# Product brief: dancing drummer robot

**Who and why**
- An importer sells toys to supermarket chains, for children from three up. It wants a battery robot that dances and plays a waist drum as soon as it is switched on.
- Each chain orders its own trim colours, at short notice.
- 100,000 a year. Ex-works cost: US$4.80 or less, without cells.

**What it does**
- The legs step in turn, the body sways, and two sticks strike the drum alternately.
- A tune plays, the eyes flash, and a coloured light turns under the drum.
- One on/off control; no remote.

**Targets**
- Each stick: at least 80 beats a minute.
- Forward travel: at least 20 mm/s on tables and hard floors.
- At least 3 hours on one set of alkaline AA cells (IEC LR6, up to 14.5 mm across and 50.5 mm long).
- Fits a box 240 mm high, 140 mm wide and 140 mm deep inside.
- No more than 400 g with cells.

**Rough play**
- A child leans on the head: 110 N straight down.
- A child presses briefly on the drum: 50 N straight down.
- A child holds an arm or a leg while it runs: nothing breaks.
- It stands on a 10 degree slope, with or without cells.

**Safety**
- Toy safety to ISO 8124-1. This includes a 70 N pull, in any direction, on whatever a child can grip.
- Cells are reached only with a tool. Cells put in backwards do no harm.
- Dry indoor use.

The designer's answer:

**1. What a leaning child does to swaying legs**

I allow the body 5° of sway each way, enough to read as a dance. At full sway the top of the helmet is 10.7 mm off centre. With the feet 74 mm apart, 110 N puts 110 × (37 + 10.7) / 74 = 71 N on one leg. That sizes the hips.

The drum's axis is 29.4 mm ahead of its seat on the chest, and its two rows of screws are 14.3 mm apart. A 50 N press at its middle pulls the upper pair with 50 × 29.4 / 14.3 = 103 N, or about 51 N a screw.

**2. One motor keeps step and beat together**

Separate motors for legs, arms and light would each need gearing and a switching stage, and would drift out of step. The cost aim rules them out. One crankshaft across the body does everything: pins at its ends move the legs and rock the body, cams beside them lift the sticks, and a crown gear turns the light.

**3. Three cells balance the drum**

Two cells give 3 V, too little for a blue LED and its resistor. Four add 23 g and another 15 mm of bay. Three give 4.5 V.

Laid fore and aft behind the gearbox, the cells would make the toy about 160 mm deep, over the box's 140. I lay them crosswise, stacked at a 15 mm pitch. Their 69 g at 23.8 mm behind the shoulder line (1,640 g·mm) nearly balances a drum of about 31 g at 56 mm ahead (1,740 g·mm).

**4. Stepping without standing on one foot**

A true biped must bring its weight over a foot 37 mm out. With its mass about 100 mm up, that is a 20° lean. A driven wheel under the body would be simpler, but the legs would hang idle. So both feet stay on the floor and slide in turn.

- A yoke stands on the legs and carries the gearbox on fore-and-aft trunnions, 8 mm in front and 6 mm behind.
- The crank pins have a 2.5 mm throw, 28.2 mm from the middle. The left one turns in a round eye in its strut, so it also rocks the body: atan(2.5 / 28.2) = 5.1°. The right one has a slot, which takes up the small mismatch between the sides.
- The crank is 12 mm above the hips and the ankles 46 mm below. Each foot moves 2 × 46 × 2.5 / 12 = 19 mm.
- A link 9 mm behind each strut makes a parallelogram and keeps the sole level.
- The yoke's lugs stop a leg forced past its stroke at 12.9°, which relieves the crank pins.

**5. Boots that roll only forwards**

Each sole has two rollers with 16 mm TPE tyres. A pawl falls by its weight into a 12-tooth ratchet on the front one. The foot that is pushed back grips, and the other rolls on. Two strokes give 38 mm a turn. Losing up to one tooth, π × 16 / 12 = 4.2 mm, at each stroke leaves about 30 mm.

**6. From 6,800 rpm to a dance**

At 30 mm and two beats a turn, both speed targets need 40 rpm. A 130-size motor of 9,100 rpm at 6 V runs free at 6,825 on 4.5 V. Three stages of 10:30 and one of 9:24 give 72:1, or 95 rpm free. I expect 70 rpm in the dance and 47 at the rated torque.

| Axis | Needs (estimate) | Has |
|---|---|---|
| Crank | 12 mN·m | 0.75 × 72 × 0.9⁴ = 35 mN·m |
| Hip | 12 / 2.5 × 12 = 58 mN·m | 35 / 2.5 × 12 = 168 mN·m |
| Sway | 40 mN·m, so 1.4 N at the pin | 14 N at the pin |
| Shoulder | 5.5 mN·m, so 0.55 N at the pushrod | 35 / 4.2 = 8 N at the steepest part of the cam |

The three compound gears are acetal and run on fixed 2 mm steel axles. The crankshaft turns in greased moulded holes; at under 100 rpm, ball bearings would be wasted money.

**7. A held leg makes the drive click**

The output gear is free on the crankshaft. A spring presses its 12 face teeth into those of the crown gear with about 6 N. With 45° flanks at 4 mm radius and a friction of about 0.2, they should slip at 36 to 44 mN·m. In mid-stroke that is 44 / 2.5 × 12 / 46 = 4.6 N at the ankle; near the ends of the stroke the crank pushes harder before it slips.

**8. The drum, not the cam, ends the stroke**

Each crank disc is also a cam with two lobes and 2.8 mm of lift. A pushrod acts on a lever 10 mm ahead of the shoulder, with 0.35 mm of lash. The ball, 53 mm ahead, rises 2.45 × 53 / 10 = 13 mm, and a light spring returns it. The lobes lie 45° from the pin, so the same disc turned end for end makes the sticks alternate. A post on the arm meets the torso at 18.5° when the arm is forced.

**9. A light that turns while its lamps stand still**

Crown gears of 20:8 and 8:24 turn a clear polycarbonate dome at 58 rpm round three fixed LEDs, so no slip rings are needed. Three pegs take a push on the dome before the teeth bottom.

**10. Colours change without new tools**

The shells are white ABS. Ears, chest panels and boot flashes are separate mouldings, so a chain's colour is a change of resin.

**11. Wires stay out of the limbs**

The board sits under the cells with the slide switch. Plugged leads go to head, motor and drum; none enters an arm or leg. A resettable fuse and a MOSFET, not in the model yet, are to guard against shorts and reversed cells. The plus contacts are small pips that a reversed cell's flat end cannot reach.

**How the pieces are made**

- At 100,000 a year, all plastic pieces are injection moulded. Main shell walls are mostly 1.1 to 1.4 mm, with 0.6 to 1° of draft on most drawn faces. Shells split on flat seams, so their screw bosses and wells lie along the draw.
- Struts, links and pushrods are PA6. Gears, cams, levers, rollers and pawls are acetal.
- Pins and shafts are steel wire, cold-headed except for the plain dome shaft. Contacts are stamped brass, springs are coiled, and the reflector is die-cut card.
- Fists, stick halves, crank discs, links and boot halves each serve both sides from one shape.
- Bought: motor and its capacitor, speaker, switch, LEDs, connectors, screws, the door screw's washer, cells.

**How it goes together**

1. Build the crankshaft with spring, output gear and crown.
2. Press axles and shoulder shaft into the left gearbox half; lay in motor, shafts and gears; screw on the right half.
3. Press on the crank discs, drop in pushrods and springs, and close the yoke round the gearbox.
4. Pin rollers, pawl, strut and link into each sole, close the boots, and pin the legs to the yoke.
5. Slide on the arms.
6. Screw the drum to the torso front and fit that.
7. Fit contacts, board and head to the torso back, plug in the leads with it held 40 mm off, and close it with four screws.
8. Cement on hands and hip covers; fit cells and door.

For service, four screws open the back. The drum is cemented, so its lamps cannot be replaced.

**Check against the brief**

- 80 beats a minute: met by calculation on fresh cells, 140 in the dance and 93 at rated torque.
- 20 mm/s: met by calculation, 35 and 23 at 4.5 V, but not yet shown with the friction washers that the slope calls for. The boots' inner edges clear the floor by under 2 mm, so carpet will stop it.
- 3 hours: to be tested. At 0.45 A at most it needs 1.35 Ah. The dance keeps 40 rpm down to about 4.5 × (40 + 25) / 95 = 3.1 V, so measure its speed at the end too.
- Box: met, 210 high, 124 wide, 122 deep.
- 400 g: met as drawn, 357 g by a sum piece by piece, above my estimate of 310 g. The washers and stronger limbs called for below must fit in the 43 g left.
- 110 N on the head: to be tested. The most loaded hip pin sees about 210 MPa.
- 50 N on the drum: to be tested. There is little margin: at the front rim the upper pair takes 50 × 58.7 / 14.3 = 205 N. The screws' hold, their towers and the chest wall must first be worked out for that.
- Held limb: to be tested; the clutch is there for it.
- 10° slope: **missed** facing downhill. Both boots roll freely forwards, and 0.357 × 9.81 × sin 10° = 0.6 N pulls the toy away. Before sale, friction washers beside the rollers must hold more than that, at the cost of some speed and run time; whether the gripping boot still holds against their drag is to be tested. The rollers have under 0.2 mm of play at each side, so room for the washers and the force that presses them are still to be worked out; the model doesn't have them. Tipping is to be tested, with and without cells.
- 70 N pull: **missed**. The sticks hold it in bending by calculation: slim ones of 4.2 mm would look better but bend at about 12 N, so they are 8 mm thick round a 3.2 mm core, good for 12 × (8⁴ − 3.2⁴) / (8 × 4.2³) = 81 N; their cemented seam and hold in the fist have no sum yet. Arms and legs hold only about 35 N at fist or boot, and a pull at a stick's ball also loads the wrist with 70 × 36 = 2,520 mN·m. None may ship until the wrists, shoulders, hips, struts and links hold more than 70 N too; that costs looks, weight and some width at the hips. Their sections and fastenings are still to be worked out, and the model has the weaker ones. Head, ears, drum, dome, covers, caps and tyres aren't shown to hold 70 N either; their joints need the same work.
- The rest of ISO 8124-1: to be tested.
- Cells behind a tool: met, by a captive screw. Reversed cells: met by the contacts; lips in the bay stop a flat end 0.4 mm short of the pips.
- Tune, flashing eyes, coloured light: speaker, visor LEDs and dome drive are drawn; the melody chip and the drum's LEDs aren't, and their circuit must be laid out.
- Trim colours: met.
- One control, dry indoor use: met, with one slide switch; nothing is sealed.
- US$4.80: not costed; pieces, board and assembly must be priced before release. One motor, plain bearings and repeated mouldings serve it.

design.py (build123d, millimetres) builds the pieces and their assembly, and ends with product, the parts list, where each made piece names the folder of its shop programs. Its other words: bodies: what moves as one, the first standing still; joins: how the copies of a body hold; joints: a tree, each at 0 in the pose drawn; stops: copies that meet at the end of a range; loops: pins that close a linkage; couples: gears, screws, belts and cables; followers: pushed along until they touch; rolls: how it runs on the floor; springs: their two ends; cables: drawn only; order: each copy with the way it comes from, and how far; show: about six seconds of the product at work; along: threaded on before the wire is fixed; yearly: how many are made in a year; spec: the ratings, loads, sizes and flows of such a product; drives: what moves each axis; tools: tool points with their payload. Part 1 of 4:

FILE: design.py
"""Dancing drummer toy robot: one motor shuffles the legs, sways the body, beats the drum and turns the light dome."""

import math
from bisect import bisect
from functools import cache
from itertools import accumulate

from build123d import *

# x runs to the robot's left, y to its back. Heights are from the floor with the body upright. Corner lists are (across, up, radius).

WALL = 1.4  # torso, drum, neck and what screws bear on
THIN, BOOT_WALL = 1.2, 1.1  # helmet and arms; boots
DRAFT = 1.0
SLIGHT = 0.6  # draft of ribs, bosses and seats
PLAY = 0.1
RUNNING = 0.15  # clearance of bores on what turns in them

# Tapping screws: thread, length, pilot, clearance hole, boss, well
BIG, BIG_L, LONG_L, BIG_PILOT, BIG_CLEAR, BIG_BOSS, BIG_WELL = 2.6, 8, 10, 2.05, 2.9, 5.2, 5.4
SMALL, SMALL_L, SHORT_L, SMALL_PILOT, SMALL_CLEAR, SMALL_BOSS, SMALL_WELL = 2.3, 8, 6, 1.8, 2.6, 4.8, 5
WELL_WALL = 1
DOWEL_D, DOWEL_L, DOWEL_TAPER, DOWEL_POST = 2, 2.5, 5, 4.2  # tapered pegs draw the halves into line
SLIP, NEST = 0.05, 0.8  # play of what locates, and the depth of nested bosses
ROLLER_GATE_R, HUB_GATE_R, GATE_PIT_D, GATE_PIT_H = 3.6, 1.5, 2.4, 0.6  # the gate of a gear or roller lies in a pit, so that its stub stays under the running face

# Head, about the middle of the helmet
HEAD_Z, HEAD_R, HEAD_FLAT = 173, 36.2, 30.3
FACE_RISE, CREST_RISE, FIN_RISE = 0.7, 1, 1.2
FACE = [(0, -24.4, 40), (16, -21.6, 30), (29.5, -13.5, 10), (32, 2, 30), (30.4, 13, 6), (22, 18, 5), (17.5, 15.4, 2)]
CREST = [(4.4, 19.7, 1.5), (9, 22.6, 1.5), (9, 45, 0)]
WINDOW = [(0, -10.4, 120), (22.5, -7.2, 4), (22.5, 9.4, 4), (0, 13, 110)]
VISOR_FLANGE, VISOR_SINK, VISOR_PITCH = 2, 0.2, 2.8
MOUTH_HALF, MOUTH_END_Z, MOUTH_Z, MOUTH_W = 12.2, -14.9, -16.3, 3.6
CHIN_Z, CHIN_L, CHIN_W, CHIN_DEPTH = -21.2, 16, 2.2, 0.5
RIVET_X, RIVET_Z, RIVET_R, RIVET_RISE = 14.7, 19.8, 3.6, 0.8
FIN_X, FIN_W, FIN_Z = 15.2, 3.4, 27.4
NECK_W, NECK_D, NECK_FLANGE = 22, 16, 3
HEAD_SCREWS = [(0, 24), (21, -17), (-21, -17)]
LINER_Y, LINER_T, LINER_R, LINER_HALF, LINER_CUT = -13, 1, 31, 25, -23
LAMPS = [(10, 1), (-10, 1)]
REFLECTOR = (44, 18, 0.3)
SPEAKER_Y, GRILLE_D, GRILLE_PITCH = 31, 2.3, 3.6
EAR_D, EAR_X, EAR_BAND_W, EAR_BAND_L, EAR_BAND_T = 23, 39.3, 7, 42, 1.4
EAR_PEG_D, EAR_PEG_Z = 2.4, 7
STUD_D, STUD_T, NUB_D, NUB_Z, NUB_X = 15, 1.2, 6.5, 3.3, 41.7

# Torso: height, right and left, front and back, fullness of the section
TORSO = [(46, -35.5, 35.5, -26, 22.5, 4), (83, -35.5, 35.5, -26, 22.5, 4.5), (91, -34.2, 34.2, -26, 22.5, 4.5), (99, -33.2, 33.2, -26, 22.5, 4.2),
         (107, -35.6, 35.6, -26.2, 22.5, 3.6), (115, -38.2, 38.2, -26.5, 22.5, 3.3), (125, -38.3, 38.3, -25.8, 22.5, 3.3), (134, -38.1, 38.1, -23.8, 22.5, 3.4), (143, -37.5, 37.5, -20.5, 22, 3.5)]
PELVIS = (26, "dome")
ROOF_R, ROOF_Z, SHOULDER_BLEND = 120, 140.6, 2.6  # the crown of the shoulders
COLLAR_Z, COLLAR_D, COLLAR_H, COLLAR_FLARE, NECK_BLEND = HEAD_Z - HEAD_FLAT - PLAY, 39.6, 7, 14, 4
PANEL = [(2.3, 107.5, 2), (16, 108, 12), (29, 116.5, 14), (32, 127, 10), (25, 135, 7), (2.3, 132.4, 2.5)]
PANEL_SINK, PANEL_RISE = 0.45, 0.8
PANEL_PEGS, PANEL_PEG_D = [(8, 114), (22, 127)], 2.4
COLLAR_DOT = (3.2, 136.6, 1.5)
GUSSET_X, GUSSET_Z = 9, 124  # under the collar
WAIST_VENT, HIP_VENT, HIP_PIP, HIP_RIB = (26, 103, 6, 2.4), (29, 73, 2.2, 7), (29, 88.5, 3.6, 5), (29, 81.2, 2.4, 7.6)
HIP_COVER_Z, HIP_COVER_D, HIP_PAD_X, HIP_COVER_H, HIP_PEG_D = 79, 23, 36, 2.5, 4
LEG_GATE = (23.2, -19.2, 8.6, 71)  # the legs' opening: inner edge, front, back, top
SADDLE = (21.5, 78.3, 100.6)  # the drum's seat: half width, bottom, top
LUG_SCREWS, SEAT_SCREWS = [(16, 133.4), (-16, 133.4)], [(11, 54), (-11, 54)]
TONGUES = [96, 106]  # heights of the tongues that line up the seam

# Battery box for three crosswise IEC LR6 cells
PACK = [(24, 58.5, 5), (31.7, 78, 8), (31.7, 132.5, 4), (20, 138, 6)]
PACK_Y, BAY_Y = 33, 16.5
CELL_D, CELL_L, CELL_PITCH, CELL_Z = 14.3, 50.3, 15, 104.5
BAY_HALF, BAY_WALL = 28.9, 1.4
CONTACT_X, CONTACT_T, CONTACT_W, TAIL_W, TAIL_L = 27.6, 0.3, 12, 3.2, 4
PIP_D, PIP_H = 2.6, 0.7  # reaches the shortest plus pole, but not a reversed cell
VOLTS, TAIL_HOLE, BRIDGE_HOLE = 4.5, (0, 1.7 - TAIL_L, 1.5), (0, 3, 1.5)  # the holes pilot the strip, and that in the tail takes the lead
DOOR_T, DOOR_LEDGE, DOOR_SCREW_Z, DOOR_TAB_X, DOOR_TAB_W, DOOR_TAB_L = 1.5, 1.2, 132, 14, 7, 2
DOOR_CUP_D, DOOR_CUP_H, WASHER_D, WASHER_T = 7, 2, 5, 0.5
DOOR_SEAT_Y = PACK_Y - DOOR_CUP_H - THIN - WASHER_T
CELL_Y, DOOR_Y, BAY_H = BAY_Y + PLAY + CELL_D / 2, PACK_Y - DOOR_T, 3 * CELL_PITCH
BAY_BOTTOM, BAY_TOP = CELL_Z - BAY_H / 2, CELL_Z + BAY_H / 2
CONTACT_H = DOOR_Y - BAY_Y - PLAY

# Boards
BOARD_T, BOARD_L, BOARD_W, BOARD_Y, BOARD_Z, BOARD_HOLE_X = 1.2, 42, 17, 26.3, 69.7, 17.5
SWITCH_AT = (0, -5.5)
SOCKET_PITCH, SOCKET_ROW, SOCKET_D, SOCKET_H, SOCKET_HOLE = 1.25, 5.6, 3.2, 4.2, 0.5  # 1.25 mm wire-to-board series
SOCKETS = {"head": (-11, 4), "battery": (-2.5, 2), "motor": (11, 2), "drum": (17, 2)}  # place along the row, ways
LIGHT_D, LIGHT_BORE, LIGHT_Z, LIGHT_HOLE_X = 33, 12, 78.6, 13
LIGHT_PADS, LEAD_HOLE = [(5.5, -11.4), (8.4, -9.4)], 0.7
WIRE, WIRE_BEND, LEAD_GUIDES = 0.9, 3, {"head": 100, "motor": 83, "drum": 83}  # heights of the ribs that hold these leads
PLUG_HOLE, CHEST_LEADS, DRUM_NOTCH, LEAD_CHANNEL = 5.8, (16.9, 88.5), (15.5, 79.8, 2.8), 2.4  # the holes pass a two-way plug, 5.3 across its corners; the notch is open to the drum's seam

# Drum and dome
DRUM_Y, DRUM_R, DRUM_TOP, DRUM_BOTTOM = -56, 27.3, 106.4, 73.5
TOP_RIM_R, TOP_RIM_H, BASE_RIM_R, BASE_RIM_H, SKIN_R = 29.3, 5, 28.5, 4, 24
DECK_Z, SHELL_TOP, SHELL_BOTTOM = 81.3, 103, 76
DRUM_SCREW_X, DRUM_SCREW_Z, DRUM_SEAT_Y, DRUM_PAD_T = 11, [DECK_Z, 95.6], -26.6, 2.5
DOME_R, DOME_Z, DOME_FACET = 18.6, 68, 0.55
DOME_RINGS = [(0, 1), (19, 6), (38, 12), (57, 16), (76, 18)]  # angle from the pole, facets
DOME_POST_D, DOME_PILOT, DOME_FLATS, DOME_POST_Z, DOME_KEY_H, SPINDLE_D = 5, 1.95, 4, 65, 2.5, 8
DOME_FLANGE_R, DOME_FLANGE_Z, DOME_FLOAT = 20.3, DRUM_BOTTOM + WALL + 0.4, 0.15  # the float is half the room under the crown's teeth

# Arms, about the shoulder axis: along the limb, its two edges, inner and outer depth from the seam, fullness
SHOULDER_Z, ARM_SEAM_X, ARM_HANG, ARM_SWING = 123.5, 44, 20, 15
UPPER_ARM = [(-10, -10, 10, -5.1, 9.6, (6, 2.2)), (8, -10, 10, -5.1, 11.8, (6, 2.3)), (24, -8.6, 8.6, -3.4, 12, (3, 2.3))]
FOREARM = [(-5, 8.4, 28, -4.4, 15.6, (2.6, 2.6)), (17, 7.4, 27.5, -4.6, 16.2, (2.6, 2.6)), (28, 6.6, 24.6, -4.8, 13.4, (2.6, 2.4)), (38, 6.2, 20, -5, 8.6, (2.5, 2.2)), (44, 6, 18.4, -5.1, 6.6, (2.4, 2))]
ARM_SCREWS, ARM_PILOTS = [(-7, -17.5), (-27, -15.6)], [14, 11.5]
WRIST_D, WRIST_L = 9.6, 4.5
STOP_D, STOP_BORE, STOP_R, STOP_X, ARM_STOP, ARM_DIP = 6, 2.8, 10.5, 34, ARM_SWING + 3.5, 2  # a post in a slot of the torso stops a forced arm both ways
GRIP_Y, GRIP_Z, FIST_W, FIST_H, FINGER_GROOVE = -53, 111.3, 14.8, 13.6, 0.9  # the stick passes just ahead of the wrist's spigot
PALM_W, PALM_H, PALM_R, PALM_TAPER, THUMB_D, THUMB_L = 16, 14.2, 5.5, 4, 12, 1.8
BALL_X, BALL_D, STICK_D, STICK_CORE, STICK_NECK, STICK_COLLAR, STICK_GRIP = 8.2, 14.5, 8, 3.2, (7.4, 3.3), (11.3, 5.3, 14.2), 5.8  # the shank takes a 70 N pull at the ball
BALL_Z = DRUM_TOP + BALL_D / 2
STICK_RISE = math.degrees(math.atan2(BALL_Z - GRIP_Z, ARM_SEAM_X - BALL_X))
STICK_REACH = math.hypot(BALL_Z - GRIP_Z, ARM_SEAM_X - BALL_X)

# Gear train, 72:1; the gears turn on fixed steel axles, and teeth, bores, cams and guides are greased
CRANK_Y, CRANK_Z = -10, 88
FINE, COARSE, CENTRE_PLAY, THINNING = 0.5, 0.7, 0.05, 0.05  # modules; backlash by centre distance and by tooth thickness
PINION_SHIFT, WHEEL_SHIFT = 0.3, -0.25
STAGES = [(10, 30, FINE, 94), (10, 30, FINE, 152), (10, 30, FINE, 85), (9, 24, COARSE, -14)]  # pinion, wheel, module, bearing from wheel to pinion
PINION_L, WHEEL_T, HUB_D, SPACER_D = 5.4, 2, 3.8, 4
WHEEL_X, OUTPUT_X, OUTPUT_T, GEAR_FLOAT = [-17.9, -15.1, -12.3], -9, 2.8, 0.25  # the wheels' right faces; float at each end of a gear
MOTOR_X, MOTOR_SHAFT_L, CRADLE_WRAP = -10.3, 8, 4.8
AXLE_D, AXLE_ENDS, AXLE_COLLAR_D, SHAFT_COLLAR_L = 2, (-20.6, 17.2), 3.2, 0.8
CRANKSHAFT_D, CRANKSHAFT_L, CRANK_FLAT, CLUTCH_SEAT_D, SPRING_COLLAR_D, SPRING_COLLAR_L = 3, 50, 1.1, 3.5, 5.6, 1.2  # the flats are measured from the axis
SHOULDER_SHAFT_D, SHOULDER_SHAFT_L, SHOULDER_COLLAR_D = 3, 63, 4.4
TIGHT, LIGHT = 0.04, 0.02  # interference of bores on steel; the lighter is for the dome's pinions, on a fine knurl
DOME_PINION, CRANK_CROWN, DOME_CROWN, CROWN_ROOT, CROWN_TIP = 8, 20, 24, 4, 2.45  # teeth of the coarse module; root and tip from the pinion's axis
CLUTCH_DOGS, CLUTCH_H, CLUTCH_R, CLUTCH_POCKET = 12, 0.8, (3, 5), 1.4
CROWN_X, CROWN_HUB_D, CROWN_HUB_X = OUTPUT_X + OUTPUT_T + CLUTCH_H + 0.03, 6, 1.5
DOME_SHAFT_Y, DOME_SHAFT_L = -14.2, 36.4
CASE = [(-21.2, 73.2, 3.8), (12.2, 73.2, 3.8), (12.2, 127.5, 4.5), (-15, 127.5, 4.5), (-21.2, 117, 4.5)]
CASE_X, CASE_WALL, CASE_FRONT, CASE_BACK, CASE_BOTTOM = 20, 1.2, CASE[0][0], CASE[1][0], CASE[0][1]
SUMP_X, SUMP_Z = 14.5, 81.2  # the case is narrower below, between the hips
CASE_SCREWS, CASE_BOSS, CASE_DOWELS = [(-17.4, 77), (7.9, 123.2), (-12.4, 123.2)], 6.6, [(-18.8, 98.5), (9.3, 76.1)]
NOSE_D, TRUNNION_D, TRUNNION_L, THRUST_W, LUG_T, LUG_TOP, MOTOR_LEADS = 8, 6, 2.5, 12, 2, 137, (-3.4, 110)
NOSE_Y = DOME_SHAFT_Y - DOME_SHAFT_L + PINION_L + 2 * PLAY
HUB_ENDS = (WALL + GEAR_FLOAT - CASE_X, OUTPUT_X + OUTPUT_T)

# Crank discs, pushrods and levers
DISC_X, DISC_T, CAM_R, CAM_LIFT, CAM_PHASE = 20.3, 3.4, 4.6, 2.8, 45
CAM_NOSE, CAM_FLANK, CAM_BLEND = 1.5, 7, 40  # radii of nose and flank, and the bearing at which they meet; the pressure angle stays under 28 degrees
LASH = 0.35  # under the lever with the rod on the base circle, so that the drum and not the cam ends the stroke
THROW, CRANK_PIN_D, CRANK_PIN_X = 2.5, 4.1, 28.2
ROD_W, ROD_T, ROD_TIP, ROD_HEAD, GUIDES, GUIDE_H, FORK_Z, FORK_H, RIB = 3.4, 3.2, 1.68, 6.4, [104, 114], 3, 96.2, 2, 1.3
LEVER_T, LEVER_H, LEVER_NOSE, LEVER_HUB_D, LEVER_HUB_X, JOURNAL_D, SQUARE, SQUARE_X = 4, 3.6, 13, 9, 36.3, 7.8, 5.5, 42.5
HUB_RIB_SPAN, HUB_RIB_W = 11, 2.4  # four ribs on the lever's hub end behind the torso's wall and hold a pulled arm in
ARM_SPRING_Y, ARM_SPRING_Z = 7.3, 112.3
# Coil springs: wire, outside diameter, active coils, free length, fitted length
ARM_SPRING = (0.25, 4, 8, 11.5, SHOULDER_Z - LEVER_H / 2 - ARM_SPRING_Z)
COLLAR_X = WALL + 2 * PLAY - CASE_X
CLUTCH_SPRING = (0.5, 5, 4, 13.2, OUTPUT_X + CLUTCH_POCKET - COLLAR_X - SPRING_COLLAR_L)
CONTACT_SPRING = (0.45, 5.4, 3, 8.5, 2 * CONTACT_X - PIP_H - CELL_L)

# Yoke and legs
SWAY = math.degrees(math.atan(THROW / CRANK_PIN_X))
HIP_Z, LEG_L, LINK_GAP, STRIDE, LEG_STOP = 76, 46, 9, 12.2, 12.9  # a forced leg meets its stop within the play of the crank
YOKE_Z, YOKE_T, YOKE_EAR_T, YOKE_EAR_R, YOKE_RIM_Z, YOKE_IN, YOKE_X, YOKE_BOSS_D = 71, 1.6, 2.2, 7, 74, 16.2, 24.2, 5.2
YOKE_SCREW_Z, YOKE_WELL, YOKE_LUG_T, KEEL_T, KEEL_Z, YOKE_DOWELS = 66.6, 5.6, 1.8, 2, 58.2, [(-20.6, 68.4), (9.6, 68.4)]
LEG_STOP_T, LEG_STOP_TIP, LEG_STOP_X = 3.1, 1.4, 28.2  # the lugs taper, to clear the torso as it sways
PIN_D, HIP_PIN_D, PIN_HEAD_D, PIN_HEAD_T, HIP_SEAT, FOOT_PIN_L = 2.5, 3, 4.4, 0.7, 6.8, 11.2
EYE_X, EYE_T, EYE_R, HIP_EYE_R, THIGH_W, THIGH_Z, LEG_FLOAT = math.hypot(CRANK_PIN_X, THROW), 3.2, 3.4, 3.9, 6.4, 66, 0.2
THIGH_X, HIP_PIN_L = YOKE_X + LEG_FLOAT + THIGH_W / 2, HIP_SEAT + THIGH_W + 2 * LEG_FLOAT
STRUT_T, ANKLE_T = 6, 4  # front to back
FOOT_X, FOOT_Y, ANKLE_Z, ANKLE_W = 37, CRANK_Y + LINK_GAP / 2, HIP_Z - LEG_L, 7.7
SHIN_Z, SHIN_X, SHIN_W, TRUSS_BAYS = 57, 31.8, 7.7, 3
SLOT_RUN = math.hypot(2 * (CRANK_Z - HIP_Z) - math.sqrt((CRANK_Z - HIP_Z) ** 2 - THROW**2), THROW) - (CRANK_Z - HIP_Z)  # the right crank pin's travel in its slot

# Boots, about the middle of the welt: height, toe and heel, the two sides, fullness
BOOT_OUT, BOOT_Z, BOOT_LEAN, TOE_OUT = 4.2, 4.8, 9.5, 7
BOOT = [(-3, -24, 31.4, -18.2, 18.2, 4), (6, -24, 31.4, -18.9, 18.9, 4), (16, -22, 28.6, -18.2, 18.2, 4), (24, -19.6, 23.4, -16.4, 16.4, 4), (31, -17.6, 18, -14.2, 14.2, 4), (39, -15.6, 14, -11.8, 11.8, 4)]
TOE = [(-42, -6, 23, -18, 18, 3), (-22, -6.4, 23.6, -18.2, 18.2, 3), (-8, -6.4, 24, -16, 16, 3)]  # along the boot: underside and top, the two sides
TOE_END = (12, "blunt")
BOOT_TOP, BOOT_SLOPE, TRIM_RISE, TOE_STRIPE = 33.5, 7, 0.4, 19
CUFF_W, CUFF_L, CUFF_FRONT, CUFF_BACK = 15.4, 26.6, 43.8, 38.8
STEP_W, STEP_L, STEP_R, RING_W, RING_T = 23.4, 30.4, 6.5, 1.3, 1.2
TIER, TOE_STEP, INSTEP_W, INSTEP_RIBS = 0.3, 1.8, 19, [27, 29.5, 32]  # the toe stripe and the ribbed instep each rise in two tiers
CAP_Z, CAP_D, CAP_X, CAP_H, CAP_PEG = 17.4, 8.5, 18.5, 1.8, 3
FLASH = [(-10.2, 3.4, 0.3), (-8.4, 3.4, 0.3), (-6.4, 14, 14), (-15.6, 27, 0.45), (-12, 14, 16)]
FLASH_X = 12
STRIP_W, STRIP_H, STRIP_Y, STRIP_T = 20.4, 6.6, -42.4, 1.8
BOOT_SCREWS, BOOT_PILOTS = [(-33.5, 12.3), (15, 20.5)], [15.6, 15.2]
SOLE_Z, SOLE_T, SOLE_TABS, TAB_L, TAB_X, KEY_L = 1.3, 1.2, [-16, 8], 10, 13.4, 2
SOLE = [(14.4, 29, 10), (15.6, 2, 40), (14.8, -24, 30), (12.2, -37.5, 7)]
CHEEK_GAP, CHEEK_T, ROLLERS = 7.6, 2, [-23.5, 21.2]
TYRE_D, TYRE_W, ROLLER_D, ROLLER_W, RATCHET_W = 16, 4.7, 12, 7.3, 2.3
RATCHET_TEETH, RATCHET_ROOT, RATCHET_TIP, PAWL_AT, PAWL_BITE, PAWL_HUB_D, PAWL_W = 12, 5.6, 6.8, (3, 11), 122, 5, 7.6
PAWL_WEIGHT, PAWL_HEEL, PAWL_LIFT = (4.2, 170, 3.6), (3.4, -37, 2.4), 26  # reach, bearing and width of each

# Bought parts
MOTOR_D, MOTOR_FLATS, MOTOR_L, MOTOR_CAP, MOTOR_TABS, MOTOR_TAB_R, MOTOR_BOSS_D, MOTOR_BOSS_H = 20.1, 15.1, 25, 5, 3, 6.6, 6.1, 1.6
SPEAKER_D, SPEAKER_H, SPEAKER_RIM, SPEAKER_GASKET, SPEAKER_TRAY, SPEAKER_FLOOR, SPEAKER_CUP = 28, 5, 2, 0.6, 2.6, 22, 13.5
SWITCH_L, SWITCH_W, SWITCH_H, SWITCH_LEVER, SWITCH_TRAVEL, SWITCH_PITCH, SWITCH_HOLE = 8.5, 3.7, 3.5, (2, 1.5, 5), 2, 2.5, 0.9
LED_D, LED_FLANGE, LED_H = 5, 5.8, 8.6

X, Y, Z = Vector(1, 0, 0), Vector(0, 1, 0), Vector(0, 0, 1)
CUT, KEEP = Mode.SUBTRACT, Mode.INTERSECT
FRONT, BACK, LEFT, RIGHT = -1, 1, 1, -1


def polar(r, degrees, centre=(0, 0)):
    return centre[0] + r * math.cos(math.radians(degrees)), centre[1] + r * math.sin(math.radians(degrees))


def rise(run, degrees):
    return run * math.tan(math.radians(degrees))


# The axes of the train in (y, z), from the motor to the crankshaft
AXES = list(accumulate(reversed(STAGES), lambda at, s: polar(s[2] * (s[0] + s[1]) / 2 + CENTRE_PLAY, s[3], at), initial=(CRANK_Y, CRANK_Z)))[::-1]


# ---------------------------------------------------------------- sketches and features


def outline(corners, inset=0.0):
    """A polygon with rounded corners, moved in by inset."""
    points = [Vector(c[0], c[1]) for c in corners]
    turn = math.copysign(1, sum(a.cross(b).Z for a, b in zip(points, points[1:] + points[:1])))
    marks = []
    for k, (p, corner) in enumerate(zip(points, corners)):
        a, b = (p - points[k - 1]).normalized(), (points[(k + 1) % len(points)] - p).normalized()
        bend = math.atan2(a.cross(b).Z, a.dot(b))
        inward = Z.cross(a + b).normalized() * turn
        p, hand = p + inward * (inset / math.cos(bend / 2)), math.copysign(1, bend * turn)
        r = max(corner[2] - hand * inset, 0.3) if corner[2:] and corner[2] else 0
        run = r * abs(math.tan(bend / 2))
        marks.append((p - a * run, p + inward * (hand * r * (1 / math.cos(bend / 2) - 1)), p + b * run) if r else (p,))
    edges = []
    for this, following in zip(marks, marks[1:] + marks[:1]):
        edges += ([Edge.make_three_point_arc(*this)] if len(this) > 1 else []) + [Edge.make_line(this[-1], following[0])]
    return Face(Wire(edges))


def both(half):
    """The corners of a symmetric outline, from those of its right half."""
    return [*half, *((-c[0], *c[1:]) for c in reversed(half) if c[0])]


def rect(a0, a1, b0, b1, r=0.0):
    return outline([(a0, b0, r), (a1, b0, r), (a1, b1, r), (a0, b1, r)])


def centred(a, b, width, height, r=0.0):
    return rect(a - width / 2, a + width / 2, b - height / 2, b + height / 2, r)


def oval(a, b, width, height):
    return centred(a, b, width, height, min(width, height) / 2 - 0.02)


def pulled(plane, sketch, start, end, draft):
    """The sketch extruded from start to end along the plane's normal, narrowing by the draft."""
    face = sketch.faces()[0]
    way = face.normal_at() * abs(end - start)
    solid = Solid.extrude_taper(face, way, draft) if draft else Solid.extrude(face, way)
    return plane.offset(start).location * (solid if (solid.center().Z > 0) == (end > start) else solid.mirror(Plane.XY))


def along_x(sketch, start, end, draft=0.0):
    return pulled(Plane.YZ, sketch, start, end, draft)


def along_y(sketch, start, end, draft=0.0):
    return pulled(Plane.XZ, sketch, -start, -end, draft)


def along_z(sketch, start, end, draft=0.0):
    return pulled(Plane.XY, sketch, start, end, draft)


def peg(at, way, d, length, draft=0.0):
    """A boss, pin or hole, d across where it starts; it narrows by the draft, or widens if that is negative."""
    plane = Plane(at, z_dir=way)
    return Solid.make_cone(d / 2, d / 2 - rise(length, draft), length, plane) if draft else Solid.make_cylinder(d / 2, length, plane)


def ball(r, at=(0, 0, 0), pole=Y):
    return Solid.make_sphere(r, Plane(at, x_dir=-Z if abs(pole.Z) < 0.9 else X, z_dir=pole))


def turned(corners, axis=Axis.Z):
    """A solid of revolution from corners (radius, height)."""
    return Plane(axis.position, z_dir=axis.direction).location * Solid.revolve(Plane.XZ * outline(corners), 360, Axis.Z)


def beyond(at, way):
    """All that lies on that side of a seam."""
    return Plane(at, z_dir=way).location * along_z(centred(0, 0, 400, 400), 0, 200)


def boss(at, way, length, d=BIG_BOSS):
    """A screw boss from its tip back toward the wall that it stands on."""
    return peg(at, way, d, length, -SLIGHT)


def pilot(at, way, depth, d=BIG_PILOT):
    """The cored hole for a tapping screw, with its lead-in."""
    return turned([(0, -0.5), (d / 2 + 0.3, -0.5), (d / 2 + 0.3, 0), (d / 2, 0.4), (d / 2 - rise(depth, SLIGHT), depth), (0, depth)], Axis(at, way))


def well(at, way, length, d=BIG_WELL):
    """The tube of a screw well, from its floor out to the wall."""
    return peg(at, way, d + 2 * WELL_WALL, length, -SLIGHT)


def well_bore(at, way, length, d=BIG_WELL, clear=BIG_CLEAR):
    """The room for the head and the driver, and the hole through the floor."""
    return turned([(0, -0.5), (clear / 2, -0.5), (clear / 2, WALL), (d / 2, WALL), (d / 2 + rise(length, SLIGHT), length), (0, length)], Axis(at, way))


def bore(at, way, d, length, lead=0.3, draft=0.0):
    """A hole with a lead-in chamfer where it starts, d across at its far end."""
    r = d / 2 + rise(length, draft)
    return turned([(0, -0.5), (r + lead, -0.5), (r + lead, 0), (r, lead), (d / 2, length), (0, length)], Axis(at, way))


def pin_seat(at, way, d, length):
    """A blind hole that grips a pin of diameter d and stops it on its floor; only its mouth has draft."""
    r, mouth_l = (d - TIGHT) / 2, 2.2
    return turned([(0, -0.5), (d / 2 + 0.3, -0.5), (d / 2 + 0.3, 0), (r + rise(mouth_l - 0.3, SLIGHT), 0.3), (r, mouth_l), (r, length), (0, length)], Axis(at, way))


def gate_pit(at, way):
    """The recess for a pin gate in a running face."""
    return peg(at, way, GATE_PIT_D, GATE_PIT_H, 15)


def dowel(y, z):
    """A peg on a right half, across the seam."""
    return peg((0, y, z), X, DOWEL_D, DOWEL_L, DOWEL_TAPER)


def dowel_hole(y, z):
    return peg((0, y, z), X, DOWEL_D + SLIP, DOWEL_L + 1, DOWEL_TAPER)


# ---------------------------------------------------------------- sculpted skins


def arch(x, y0, y1, high, n, slope, past):
    """Half a section at x: from y1 over a crown of that height to y0. It leans in from the seam by slope, and runs on past it."""
    y, half, up = (y0 + y1) / 2, (y1 - y0) / 2, math.copysign(1, high)
    lean = min(slope * abs(high), 0.6 * half)
    turns = [k * math.pi / 400 for k in range(401)]
    lift = [abs(math.sin(t)) ** (2 / n) if 0 < k < 400 else 0 for k, t in enumerate(turns)]
    fine = [(y + (half - lean * r) * math.copysign(abs(math.cos(t)) ** (2 / n), math.cos(t)), high * r) for t, r in zip(turns, lift)]
    foot = half + lean * past / abs(high)
    fine = [(y + foot, -up * past), *fine, (y - foot, -up * past)]
    run = [0, *accumulate(math.dist(a, b) for a, b in zip(fine, fine[1:]))]
    spots = [(bisect(run, s := run[-1] * k / 16) - 1, s) for k in range(1, 16)]
    fine = [Vector(x, *p) for p in fine]
    points = [fine[0], *(fine[i] + (fine[i + 1] - fine[i]) * ((s - run[i]) / (run[i + 1] - run[i])) for i, s in spots), fine[-1]]
    ways = [Vector(0, -lean, way * high).normalized() * (run[-1] / 16) for way in (1, -1)]
    return Wire([Edge.make_spline(points, ways, parameters=list(range(17)), scale=False), Edge.make_line(fine[-1], fine[0])])


def closing(row, depth, how):
    """Rows that close an end over depth: a dome, a blunt nose, or a barrel that keeps its height."""
    x, y0, y1, high, n = row
    y, power = (y0 + y1) / 2, 3 if how == "blunt" else 2
    return [(x + depth * (1 - (1 - f**power) ** (1 / power)), y + (y0 - y) * f, y + (y1 - y) * f, high * (1 - 1.3 * (1 - f) ** 4 if how == "barrel" else f), n)
            for f in (0.12, 0.2, 0.3, 0.4, 0.5, 0.6, 0.7, 0.8, 0.87, 0.93, 0.97, 0.99, 1)]


def even(rows):
    """Rows at even steps, on curves that pass through the given ones and never overshoot them."""
    steps = [math.hypot(b[0] - a[0], max(abs(v - u) for u, v in zip(a[1:4], b[1:4]))) for a, b in zip(rows, rows[1:])]
    rates = [[(v - u) / h for u, v in zip(a, b)] for a, b, h in zip(rows, rows[1:], steps)]
    slopes = [rates[0], *([2 * p * q / (p + q) if p * q > 0 else 0 for p, q in zip(a, b)] for a, b in zip(rates, rates[1:])), rates[-1]]
    out, count = [], max(round(sum(steps) / 4.5), 18)
    for i in range(count):
        s, k = i * sum(steps) / (count - 1), 0
        while k < len(steps) - 1 and s > steps[k]:
            s, k = s - steps[k], k + 1
        t, h = s / steps[k], steps[k]
        out.append([(1 + 2 * t) * (1 - t) ** 2 * a + t * (1 - t) ** 2 * h * p + t * t * (3 - 2 * t) * b + t * t * (t - 1) * h * q for a, b, p, q in zip(rows[k], rows[k + 1], slopes[k], slopes[k + 1])])
    return out


def skin(rows, side, at, inset=0.0, start=None, end=None):
    """One half of a smooth body lofted through rows, moved in by inset. It runs a little past its seam, the plane at."""
    rows = [(*r[:3], r[3 + (side > 0)], r[5][side > 0] if isinstance(r[5], tuple) else r[5]) for r in rows]
    near = lambda rows: [(rows[max(k - 1, 0)], rows[min(k + 1, len(rows) - 1)]) for k in range(len(rows))]
    rows = [(r[0], *(r[i] + way * inset * math.hypot(1, (b[i] - a[i]) / (b[0] - a[0])) for i, way in ((1, 1), (2, -1), (3, -side))), r[4]) for r, (a, b) in zip(rows, near(rows))]
    for way, how in ((1, start), (-1, end)):
        first, *rest = rows[::way]
        first = (first[0] + way * inset, *first[1:])
        rows = ((closing(first, way * (how[0] - inset), how[1]) if how else [first]) + rest)[::way]
    rows = even(rows)
    steep = [min(math.hypot(1, max(abs(b[1] - a[1]), abs(b[2] - a[2])) / (b[0] - a[0])), 4) for a, b in near(rows)]
    return Solid.make_loft([at * arch(*r, rise(s, 1.5), 1 + inset / 4) for r, s in zip(rows, steep)])


# ---------------------------------------------------------------- head


def helmet(side, inset=0.0):
    """Half of the ball, with the flat under its chin, which has the thicker wall."""
    return ball(HEAD_R - inset) & along_y(rect(-50, 50, inset * WALL / THIN - HEAD_FLAT, 50), 0, side * 50, SLIGHT)


def neck(side, inset=0.0):
    return along_y(rect(inset - NECK_W / 2, NECK_W / 2 - inset, -HEAD_FLAT - 2 * WALL - 2 * PLAY - inset, 1 - HEAD_FLAT + 2 * inset), 0, side * (NECK_D / 2 - inset), SLIGHT)


def mouth(inset=0.0):
    with BuildSketch() as sketch:
        SlotArc(Edge.make_three_point_arc((-MOUTH_HALF, MOUTH_END_Z), (0, MOUTH_Z), (MOUTH_HALF, MOUTH_END_Z)), MOUTH_W - 2 * inset)
    return sketch.sketch


def head_notches(side):
    """Openings on the seam: for the ears' pegs, and in the front for the fins."""
    cuts = [peg((s * (HEAD_R - 4), 0, z), X * s, EAR_PEG_D + PLAY, 5) for s in (LEFT, RIGHT) for z in (EAR_PEG_Z, -EAR_PEG_Z)]
    return cuts + [along_y(rect(s * FIN_X - FIN_W / 2, s * FIN_X + FIN_W / 2, FIN_Z - 0.2, 40), 1, -24, SLIGHT) for s in (LEFT, RIGHT) if side == FRONT]


def head_wells():
    return [well_bore((x, LINER_Y + LINER_T, z), Y, 50) for x, z in HEAD_SCREWS]


def head_half(side):
    flange_z = -HEAD_FLAT - WALL - 2 * PLAY
    with BuildPart() as half:
        add(helmet(side))
        add(helmet(side, -CREST_RISE) & along_y(outline(both(CREST), -0.4), 0, side * 40, DRAFT))
        add(neck(side))
        add(along_y(rect(-NECK_W / 2 - NECK_FLANGE, NECK_W / 2 + NECK_FLANGE, flange_z - WALL, flange_z), 0, side * (NECK_D / 2 + NECK_FLANGE), SLIGHT))
        add([helmet(side, THIN), neck(side, WALL)], mode=CUT)
    return half.part


def make_head_front():
    inside = HEAD_R - THIN
    with BuildPart() as front:
        add(head_half(FRONT))
        add((ball(HEAD_R + FACE_RISE) - ball(HEAD_R - 0.5)) & along_y(outline(both(FACE)), -5, -40))
        for s in (LEFT, RIGHT):
            way = Vector(s * RIVET_X, -math.sqrt(HEAD_R**2 - RIVET_X**2 - RIVET_Z**2), RIVET_Z).normalized()
            add(ball(RIVET_R, way * (HEAD_R + RIVET_RISE - RIVET_R), way.cross(Z).normalized()) - ball(HEAD_R - 0.5))
        lip = turned([(inside - 1.1, 1.5), (inside - 0.15, 1.5), (inside - 0.1, 0), (inside + 0.5, 0), (inside - 0.5, -10), (inside - 1.25, -10)], Axis.Y)
        add([lip & along_y(rect(-40, 40, z0, z1), -12, 3, DRAFT) for z0, z1 in ((10, 23), (-25, -12))])
        for x, z in HEAD_SCREWS:
            reach = math.sqrt(inside**2 - x * x - z * z) + LINER_Y
            add(boss((x, LINER_Y, z), -Y, 25) & ball(HEAD_R - 0.5))
            add(pilot((x, LINER_Y, z), -Y, reach - 0.5), mode=CUT)
        add([along_y(outline(both(WINDOW)), -20, -40), along_y(mouth(), -20, -40)], mode=CUT)
        add(along_y(oval(0, CHIN_Z, CHIN_L, CHIN_W), -20, -40) - ball(HEAD_R + FACE_RISE - CHIN_DEPTH - 0.2), mode=CUT)
        add(head_notches(FRONT), mode=CUT)
    return front.part


def make_head_back():
    seat = SPEAKER_D / 2
    with BuildPart() as back:
        add(head_half(BACK))
        add([well((x, LINER_Y + LINER_T, z), Y, 50) & ball(HEAD_R - 0.5) for x, z in HEAD_SCREWS])
        ring = [(seat - SPEAKER_RIM, SPEAKER_Y), (seat + PLAY, SPEAKER_Y), (seat + PLAY, SPEAKER_Y - 2), (seat + 0.4, SPEAKER_Y - 2.5), (seat + 1.4, SPEAKER_Y - 2.5), (seat + 1.5, HEAD_R), (seat - SPEAKER_RIM, HEAD_R)]
        add(turned(ring, Axis.Y) & ball(HEAD_R - 0.5))  # the speaker's seat
        with BuildSketch(Plane.XZ.offset(-SPEAKER_Y)):
            Circle(GRILLE_D / 2)
            for k in (1, 2, 3):
                with PolarLocations(k * GRILLE_PITCH - 0.05, 6 * k):
                    Circle(GRILLE_D / 2)
        extrude(amount=-8, mode=CUT)
        add(head_wells() + head_notches(BACK), mode=CUT)
    return back.part


def make_visor():
    pane, flange = HEAD_R - VISOR_SINK, HEAD_R - THIN - 0.03
    inside = flange - 1.2
    with BuildPart() as visor:
        add(ball(pane, pole=Z) & along_y(outline(both(WINDOW), PLAY), -15, -40))
        add(ball(flange, pole=Z) & along_y(outline(both(WINDOW), -VISOR_FLANGE), -15, -40))
        add(ball(inside, pole=Z), mode=CUT)
        add(ball(pane - 1.7, pole=Z) & along_y(outline(both(WINDOW), 1.4), -15, -40), mode=CUT)
        spots = [(VISOR_PITCH * (i + j % 2 / 2), 1.2 + 0.87 * VISOR_PITCH * j) for i in range(-7, 7) for j in range(-3, 4) if i + j % 2 / 2 > -7]
        ways = [Vector(x, -math.sqrt((pane - 1.7) ** 2 - x * x - z * z), z).normalized() for x, z in spots if abs(x) / 5 + abs(z - 1.2) < 9.2]
        add([ball(2.4, way * (pane - 3.8), Z) for way in ways], mode=CUT)  # lenslets that scatter the light
    return visor.part


def mouth_core():
    return along_y(mouth(1), LINER_Y + LINER_T + 0.5, LINER_Y - 12, SLIGHT)


def make_head_liner():
    """Carries the visor lamps and shuts the mouth and the two top slots against their light."""
    with BuildPart() as liner:
        with BuildSketch(Plane.XZ.offset(-LINER_Y)):
            Circle(LINER_R)
            add(rect(-LINER_HALF, LINER_HALF, LINER_CUT, 40), mode=KEEP)
            with Locations(*HEAD_SCREWS):
                Circle(BIG_CLEAR / 2, mode=CUT)
            with Locations(*LAMPS):
                Circle(LED_D / 2 + 0.05, mode=CUT)
        extrude(amount=-LINER_T)
        add(along_y(mouth(0.05), LINER_Y, -40, SLIGHT) & ball(HEAD_R - 0.2))
        add(mouth_core(), mode=CUT)
        for s in (LEFT, RIGHT):
            fin = along_y(rect(s * FIN_X - FIN_W / 2 + PLAY, s * FIN_X + FIN_W / 2 - PLAY, FIN_Z - 1, 40), -PLAY, -24, SLIGHT) & ball(HEAD_R + FIN_RISE)
            add(fin & along_x(outline([(-30, FIN_Z + 0.3), (LINER_Y, FIN_Z), (1, FIN_Z + 0.3), (1, 45), (-30, 45)]), -20, 20))
            add(along_y(centred(s * FIN_X, FIN_Z - 1, FIN_W - 0.8, 4), LINER_Y, LINER_Y + LINER_T))
    return liner.part


def reflector_holes():
    return [(x, z - LAMPS[0][1], LED_FLANGE) for x, z in LAMPS]


def make_reflector():
    with BuildPart() as card:
        with BuildSketch():
            RectangleRounded(*REFLECTOR[:2], 3)
            for x, y, d in reflector_holes():
                with Locations((x, y)):
                    Circle(d / 2, mode=CUT)
        extrude(amount=REFLECTOR[2])
    return card.part


def make_ear():
    r = EAR_D / 2
    with BuildPart() as ear:
        add(turned([(0, 30), (r + 1.2, 30), (r - 1, EAR_X, 2.8), (0, EAR_X)], Axis.X))
        add(ball(HEAD_R + EAR_BAND_T) & along_x(oval(0, 0, EAR_BAND_W, EAR_BAND_L), 25, 36.9))
        add([ball(HEAD_R + 0.03), turned([(0, 30), (r - 0.6, 30), (r - 2.4, EAR_X - WALL, 1.2), (0, EAR_X - WALL)], Axis.X)], mode=CUT)
        add([peg((EAR_X - 1, 0, way * EAR_PEG_Z), -X, EAR_PEG_D, 4.5, SLIGHT) for way in (1, -1)])
        add([bore((EAR_X, 0, way * NUB_Z), -X, EAR_PEG_D + PLAY, 3, 0.2) for way in (1, -1)], mode=CUT)
    return ear.part


def make_ear_stud():
    with BuildPart() as stud:
        add(turned([(0, EAR_X), (STUD_D / 2, EAR_X), (STUD_D / 2, EAR_X + STUD_T - 0.2, 0.6), (0, EAR_X + STUD_T + 0.2)], Axis.X))
        add(turned([(0, EAR_X + 0.5), (NUB_D / 2, EAR_X + 0.5), (NUB_D / 2, NUB_X - 0.1, 0.7), (0, NUB_X + 0.1)], Axis((0, 0, NUB_Z), X)))
        add([peg((EAR_X, 0, way * NUB_Z), -X, EAR_PEG_D, WALL + 0.5) for way in (1, -1)])
    return stud.part


# ---------------------------------------------------------------- torso


@cache
def trunk(side, inset=0.0):
    return skin(TORSO, side, Plane((0, 0, 0), x_dir=Z, z_dir=Y), inset, start=PELVIS)


@cache
def torso_form(side, inset=0.0):
    """Half of the trunk under the crown of its shoulders, with the collar and, behind, the battery box."""
    past = 0.6 + inset / 4
    collar = peg((0, 0, COLLAR_Z + 1), -Z, COLLAR_D - 2 * (inset + rise(1, COLLAR_FLARE)), COLLAR_H + 2 * inset, -COLLAR_FLARE)
    with BuildPart() as form:
        add(trunk(side, inset) & ball(ROOF_R - inset, (0, 0, ROOF_Z - ROOF_R)))
        fillet([edge for edge in form.faces().filter_by(GeomType.SPHERE).edges() if abs(edge.center().Y) > 5], SHOULDER_BLEND - inset)
        add(collar & along_y(rect(-30, 30, 100, COLLAR_Z - inset), -side * past, side * 30, SLIGHT))
        if not inset:
            fillet([edge for edge in form.faces().filter_by(GeomType.CONE).edges() if edge.center().Z < ROOF_Z and abs(edge.center().Y) > 2], NECK_BLEND)
        if side == BACK:
            add(along_y(outline(both(PACK), inset), 6, PACK_Y - inset, DRAFT))
            if not inset:
                fillet(form.faces().sort_by(Axis.Y)[-1].edges(), 0.9)
    return form.part


def torso_notches(side):
    """Openings on the seam: neck, shoulders, the arms' stops, hip covers' pegs and legs."""
    inner, front, back, top = LEG_GATE
    drop, run = polar(STOP_R, (ARM_STOP + ARM_DIP) / 2)
    cuts = [along_y(rect(-NECK_W / 2 - PLAY, NECK_W / 2 + PLAY, COLLAR_Z - 2.5, COLLAR_Z + 1), -side, side * (NECK_D / 2 + PLAY), SLIGHT)]
    for s in (LEFT, RIGHT):
        cuts += [peg((s * 35, 0, SHOULDER_Z), X * s, JOURNAL_D + 5 * PLAY, 5), peg((s * 32, 0, HIP_COVER_Z), X * s, HIP_PEG_D + PLAY, 5)]
        cuts.append(along_x(oval(0, SHOULDER_Z - drop, 2 * run + STOP_D, STOP_D + 0.6), s * (STOP_X - 1), s * 40))
        cuts.append(along_y(rect(s * inner, s * 42, 44, top, 2), -side, back if side == BACK else front, DRAFT))
    return cuts


def torso_screws():
    """Where the halves meet: the upper screws also pass through the gearbox's lugs."""
    return [(x, LUG_T / 2 - rise(abs(x) - 4, SLIGHT), z) for x, z in LUG_SCREWS] + [(x, 0, z) for x, z in SEAT_SCREWS]


def drum_screws():
    """Where the drum's two towers lie on the chest."""
    return [(s * DRUM_SCREW_X, DRUM_SEAT_Y - rise(z - DECK_Z, SLIGHT), z) for z in DRUM_SCREW_Z for s in (LEFT, RIGHT)]


def collar_ribs(side):
    """They take a push on the head: webs down to the upper screws' bosses, and gussets clear of the neck's flange."""
    root, tip = side * PACK_Y, side * (NECK_D / 2 + NECK_FLANGE + 0.4)
    slope = along_x(outline([(tip, COLLAR_Z), (tip, COLLAR_Z - 4), (root, GUSSET_Z), (root, COLLAR_Z)]), -20, 20)
    webs = [along_y(rect(x - 0.9, x + 0.9, z + 1.8, COLLAR_Z), root, side * (LUG_T / 2 + 0.3), SLIGHT) for x, z in LUG_SCREWS]
    gussets = [along_y(rect(x - 0.8, x + 0.8, GUSSET_Z - 1, COLLAR_Z), root, tip, SLIGHT) & slope for x in (GUSSET_X, -GUSSET_X)]
    return [rib & torso_form(side, WALL - 0.4) for rib in webs + gussets]


def torso_half(side):
    with BuildPart() as half:
        add(torso_form(side))
        for s in (LEFT, RIGHT):
            add(peg((s * 28, 0, HIP_COVER_Z), X * s, HIP_COVER_D + 3, 10, 6) & along_y(rect(-HIP_PAD_X, HIP_PAD_X, 50, 110), -side / 2, side * 20, SLIGHT))
        add(torso_form(side, WALL), mode=CUT)
        add(beyond((0, 0, 0), Y * -side), mode=CUT)
        add(collar_ribs(side))
    return half.part


def wall_x(side, z):
    """The inside of the trunk's wall on the seam."""
    return (trunk(side, WALL) & Edge.make_line((0, 0, z), (60, 0, z))).bounding_box().max.X


def panel_outline(s, inset=0.0):
    return outline([(s * x, z, r) for x, z, r in PANEL], inset)


def make_torso_front():
    half_width, bottom, top = SADDLE
    within = trunk(FRONT, WALL - 0.4)
    with BuildPart() as front:
        add(torso_half(FRONT))
        for s in (LEFT, RIGHT):
            add(along_y(panel_outline(s), -10, -30) - trunk(FRONT, PANEL_SINK), mode=CUT)
            add([(along_y(oval(s * x, *rest), -12, -30) & trunk(FRONT, -PANEL_RISE)) - within for x, *rest in (HIP_PIP, HIP_RIB)])
            add(along_y(centred(s * (STOP_X + 4), SHOULDER_Z - STOP_R, 8, STOP_D - 1.4), -22, -STOP_D / 2, SLIGHT) & within)  # a pad for the arm's stop
        saddle = along_y(rect(-half_width, half_width, bottom, top, 1), -20, -42, SLIGHT) - along_y(rect(1.4 - half_width, half_width - 1.4, 60, top - 1.4, 1), -42, -19, SLIGHT)
        add(saddle - within - peg((0, DRUM_Y, 60), Z, 2 * DRUM_R + 0.4, 60) - beyond((0, -37, 0), -Y))
        add([peg(at, Y, 8, DRUM_PAD_T) for at in drum_screws()])
        for x, y, z in torso_screws():
            add(boss((x, -y, z), -Y, 30) & within)
            add(pilot((x, -y, z), -Y, 15 if z < HIP_Z else 18), mode=CUT)
        for z in TONGUES:
            x = min(wall_x(FRONT, z + step) for step in (-0.7, 0.7)) - 2 * PLAY
            for s in (LEFT, RIGHT):
                add(along_y(rect(s * (x - 1.8), s * 45, z - 0.8, z + 0.8), -24, 0, SLIGHT) & within)
                add(along_y(rect(s * (x - 1.5), s * x, z - 0.5, z + 0.5), -1, 2))
        z = TONGUES[0] + LEAD_CHANNEL + 1.6
        add(along_y(rect(wall_x(FRONT, z) - 2.2, 45, z - 0.8, z + 0.8), -24, -1, SLIGHT) & within)  # the drum's lead is glued between this rib and the tongue's
        with BuildSketch(Plane.XZ.offset(12)):
            for s in (LEFT, RIGHT):
                add([oval(s * WAIST_VENT[0], *WAIST_VENT[1:]), oval(s * HIP_VENT[0], *HIP_VENT[1:])])
                for (x, z), d in [(COLLAR_DOT[:2], COLLAR_DOT[2]), *(((DRUM_SCREW_X, z), BIG_CLEAR) for z in DRUM_SCREW_Z), *((at, PANEL_PEG_D + PLAY) for at in PANEL_PEGS)]:
                    with Locations((s * x, z)):
                        Circle(d / 2)
            with Locations(CHEST_LEADS):
                Circle(PLUG_HOLE / 2)
        extrude(amount=16, mode=CUT)
        add(peg((0, CASE_FRONT, CRANK_Z), -Y, NOSE_D + 2 * PLAY, 8), mode=CUT)
        add(torso_notches(FRONT), mode=CUT)
    return front.part


def chest_panel(s):
    with BuildPart() as panel:
        add((along_y(panel_outline(s, PLAY), -10, -30) & trunk(FRONT, -PANEL_RISE)) - trunk(FRONT, PANEL_SINK - 0.04))
        add([(peg((s * x, -30, z), Y, PANEL_PEG_D, 20) & trunk(FRONT, -0.2)) - trunk(FRONT, WALL + 0.4) for x, z in PANEL_PEGS])
    return panel.part


def make_left_chest_panel():
    return chest_panel(LEFT)


def make_right_chest_panel():
    with BuildPart() as panel:
        add(mirror(chest_panel(LEFT), Plane.YZ, mode=Mode.PRIVATE))
    return panel.part


def make_hip_cover():
    r = HIP_COVER_D / 2
    with BuildPart() as cover:
        with BuildSketch(Plane.XZ):
            with BuildLine():
                Polyline((0, HIP_COVER_H), (0, -WALL - 0.3), (HIP_PEG_D / 2 - 0.3, -WALL - 0.3), (HIP_PEG_D / 2, -WALL), (HIP_PEG_D / 2, 0), (HIP_PEG_D / 2 + 1, 0), (HIP_PEG_D / 2 + 1.6, 0.8), (r - 3, 0.4), (r - 2.6, 0), (r, 0), (r, 0.9))
                TangentArc((0, HIP_COVER_H), (r, 0.9), tangent=(1, 0))
            make_face()
        revolve(axis=Axis.Z)
    return cover.part


def door_outline(inset=0.0):
    x, ear = BAY_HALF + DOOR_LEDGE, 4.5
    return outline(both([(x, BAY_BOTTOM - BAY_WALL, 1.5), (x, BAY_TOP + DOOR_LEDGE, 1.5), (ear, BAY_TOP + DOOR_LEDGE, 1), (ear, DOOR_SCREW_Z + 4.1, 4)]), inset)


def bay_room():
    """The battery bay with the door's rebate, the pocket for its cup and the notches for its tabs."""
    grow = rise(PACK_Y - BAY_Y, SLIGHT)
    with BuildPart() as room:
        add(along_y(centred(0, CELL_Z, 2 * (BAY_HALF + grow), BAY_H + 2 * grow), PACK_Y, BAY_Y, SLIGHT))
        add(along_y(door_outline(), DOOR_Y, PACK_Y + 1))
        add(peg((0, DOOR_Y, DOOR_SCREW_Z), -Y, DOOR_CUP_D + 0.5, DOOR_Y - DOOR_SEAT_Y, DRAFT))
        add([along_y(rect(x - DOOR_TAB_W / 2 - 0.3, x + DOOR_TAB_W / 2 + 0.3, BAY_BOTTOM - BAY_WALL - 0.5, BAY_BOTTOM + 1), DOOR_Y - 2.6, PACK_Y - WALL) for x in (DOOR_TAB_X, -DOOR_TAB_X)])
    return room.part


def torso_wells():
    return [well_bore(at, Y, 40) for at in torso_screws()] + [pilot((0, DOOR_SEAT_Y, DOOR_SCREW_Z), -Y, SMALL_L - 1, SMALL_PILOT)]


def contact_slots():
    """For each side: the middle and the width of its bridge contact, then of its end contact."""
    return {s: [(CELL_Z - s * CELL_PITCH / 2, CONTACT_W + CELL_PITCH), (CELL_Z + s * CELL_PITCH, CONTACT_W)] for s in (LEFT, RIGHT)}

def make_torso_back():
    within, inside_y = torso_form(BACK, WALL - 0.4), PACK_Y - WALL
    with BuildPart() as back:
        add(torso_half(BACK))
        add(along_y(centred(0, CELL_Z, 2 * (BAY_HALF + 1.9), BAY_H + 2 * BAY_WALL + 0.4), inside_y + 0.4, BAY_Y - THIN, SLIGHT))
        add([well(at, Y, 40) & within for at in torso_screws()])
        add([along_y(rect(x - 3, x + 3, BAY_TOP + 0.5, z), inside_y + 0.4, BAY_Y - THIN, SLIGHT) for x, z in LUG_SCREWS])  # webs from the upper wells to the bay
        add(along_y(rect(-3, 3, BAY_TOP, DOOR_SCREW_Z + 3, 1), inside_y + 0.4, DOOR_SEAT_Y - SMALL_L - 0.2, SLIGHT))
        add(along_y(rect(-5.7, 5.7, BAY_TOP, DOOR_SCREW_Z + 5), inside_y + 0.4, DOOR_SEAT_Y - THIN, SLIGHT))
        for s in (LEFT, RIGHT):
            for name, z in LEAD_GUIDES.items():
                x, ways = SOCKETS[name]
                add(along_y(centred(x + s * (ways * SOCKET_PITCH + THIN) / 2, z, THIN, 3.5), BAY_Y - 0.5, CASE_BACK + 0.7, SLIGHT))
            add(along_y(centred(SWITCH_AT[0] + s * ((SWITCH_L + THIN) / 2 + RUNNING), BOARD_Z + SWITCH_AT[1], THIN, SWITCH_W), inside_y + 0.4, BOARD_Y + 1.5, SLIGHT))  # takes the thumb's push off the switch's pins
            add(boss((s * BOARD_HOLE_X, BOARD_Y, BOARD_Z), Y, inside_y - BOARD_Y + 0.4, SMALL_BOSS))
            add(pilot((s * BOARD_HOLE_X, BOARD_Y, BOARD_Z), Y, inside_y - BOARD_Y + 0.3, SMALL_PILOT), mode=CUT)
        add(bay_room(), mode=CUT)
        add([along_y(centred(0, CELL_Z + k * CELL_PITCH / 2, CELL_L - 8, 1.6), BAY_Y - 0.2, BAY_Y + 4, DRAFT) for k in (-1, 1)])  # ribs between the cells
        for s, slots in contact_slots().items():
            for z, width in slots:
                for end in (-1, 1):  # a lip before each edge of a contact, and a rib behind it
                    edge, lip = z + end * (width / 2 + PLAY), CONTACT_X - 1.1
                    hook = [(s * lip, edge - end), (s * (lip + 1.05), edge - end), (s * (lip + 1.05), edge), (s * (BAY_HALF + 0.4), edge), (s * (BAY_HALF + 0.4), edge + end * 1.8), (s * lip, edge + end * 1.8)]
                    add(along_y(outline(hook), BAY_Y - 0.2, CELL_Y, SLIGHT))
                    add(along_y(rect(s * (CONTACT_X + CONTACT_T + 0.02), s * (BAY_HALF + 0.4), edge - end * 2.3, edge - end * 3.7), BAY_Y - 0.2, CELL_Y + 1, SLIGHT))
            add(along_y(centred(s * (CONTACT_X + CONTACT_T / 2), slots[1][0], 1.2, TAIL_W + 0.4), BAY_Y - 3, BAY_Y + 1), mode=CUT)
        add(along_y(centred(SWITCH_AT[0], BOARD_Z + SWITCH_AT[1], SWITCH_LEVER[0] + SWITCH_TRAVEL + 1, SWITCH_LEVER[1] + 1, 0.5), inside_y - 1, PACK_Y + 1), mode=CUT)
        add(torso_wells() + torso_notches(BACK), mode=CUT)
    return back.part


def door_recess():
    return peg((0, PACK_Y + 1, DOOR_SCREW_Z), -Y, SMALL_WELL, DOOR_CUP_H + 1, SLIGHT)


def make_battery_door():
    edge = BAY_BOTTOM - BAY_WALL
    with BuildPart() as door:
        add(along_y(door_outline(2 * PLAY), DOOR_Y, PACK_Y))
        add([along_y(rect(x - DOOR_TAB_W / 2, x + DOOR_TAB_W / 2, edge - DOOR_TAB_L, edge + 2.5, 0.5), DOOR_Y - 1.3, DOOR_Y) for x in (DOOR_TAB_X, -DOOR_TAB_X)])
        add(peg((0, DOOR_Y, DOOR_SCREW_Z), -Y, DOOR_CUP_D, DOOR_Y - DOOR_SEAT_Y - WASHER_T, DRAFT))
        add([along_y(oval(0, BAY_TOP - 4 - 2.4 * k, 16, 1.2), PACK_Y - 0.4, PACK_Y + 1) for k in range(3)], mode=CUT)  # thumb grip
        add([door_recess(), peg((0, DOOR_SEAT_Y, DOOR_SCREW_Z), Y, SMALL_CLEAR, 4)], mode=CUT)
    return door.part


def bridge_contact_outline():
    return both([((CONTACT_W + CELL_PITCH) / 2, 0, 1), ((CONTACT_W + CELL_PITCH) / 2, CONTACT_H, 1)])


def end_contact_outline():
    return both([(TAIL_W / 2, -TAIL_L, 1), (TAIL_W / 2, 0, 0.3), (CONTACT_W / 2, 0, 1), (CONTACT_W / 2, CONTACT_H, 1)])


def pips(cells):
    return [(CELL_PITCH * (k - (cells - 1) / 2), CELL_Y - BAY_Y) for k in range(cells)]


def contact_plate(corners, cells, hole):
    """An embossed pip for each cell: it meets the plus pole, or centres the spring."""
    with BuildPart() as plate:
        extrude(outline(corners), CONTACT_T, dir=Z)
        for z, mode in ((0, Mode.ADD), (CONTACT_T, CUT)):
            add([peg((x, y, z), -Z, PIP_D + 2 * PIP_H, PIP_H, 45) for x, y in pips(cells)], mode=mode)
        with Locations(hole[:2]):
            Hole(hole[2] / 2)
    return plate.part


def make_bridge_contact():
    return contact_plate(bridge_contact_outline(), 2, BRIDGE_HOLE)


def make_end_contact():
    return contact_plate(end_contact_outline(), 1, TAIL_HOLE)


def coil(wire, outer, coils, free, fitted):
    with BuildPart() as spring:
        with BuildSketch():
            Circle(outer / 2)
            Circle(outer / 2 - wire, mode=CUT)
        extrude(amount=fitted)
    return spring.part


def make_contact_spring():
    return coil(*CONTACT_SPRING)


def make_arm_spring():
    return coil(*ARM_SPRING)


def make_clutch_spring():
    return coil(*CLUTCH_SPRING)


def socket_pins(name):
    x, ways = SOCKETS[name]
    return [(x + SOCKET_PITCH * (k - (ways - 1) / 2), SOCKET_ROW) for k in range(ways)]


def make_main_board():
    with BuildPart() as board:
        with BuildSketch():
            RectangleRounded(BOARD_L, BOARD_W, 2)
            with GridLocations(2 * BOARD_HOLE_X, 0, 2, 1):
                Circle(SMALL_CLEAR / 2, mode=CUT)
            with Locations(SWITCH_AT), GridLocations(SWITCH_PITCH, 0, 3, 1):
                Circle(SWITCH_HOLE / 2, mode=CUT)
            with Locations(*(pin for name in SOCKETS for pin in socket_pins(name))):
                Circle(SOCKET_HOLE / 2, mode=CUT)
        extrude(amount=BOARD_T)
    return board.part
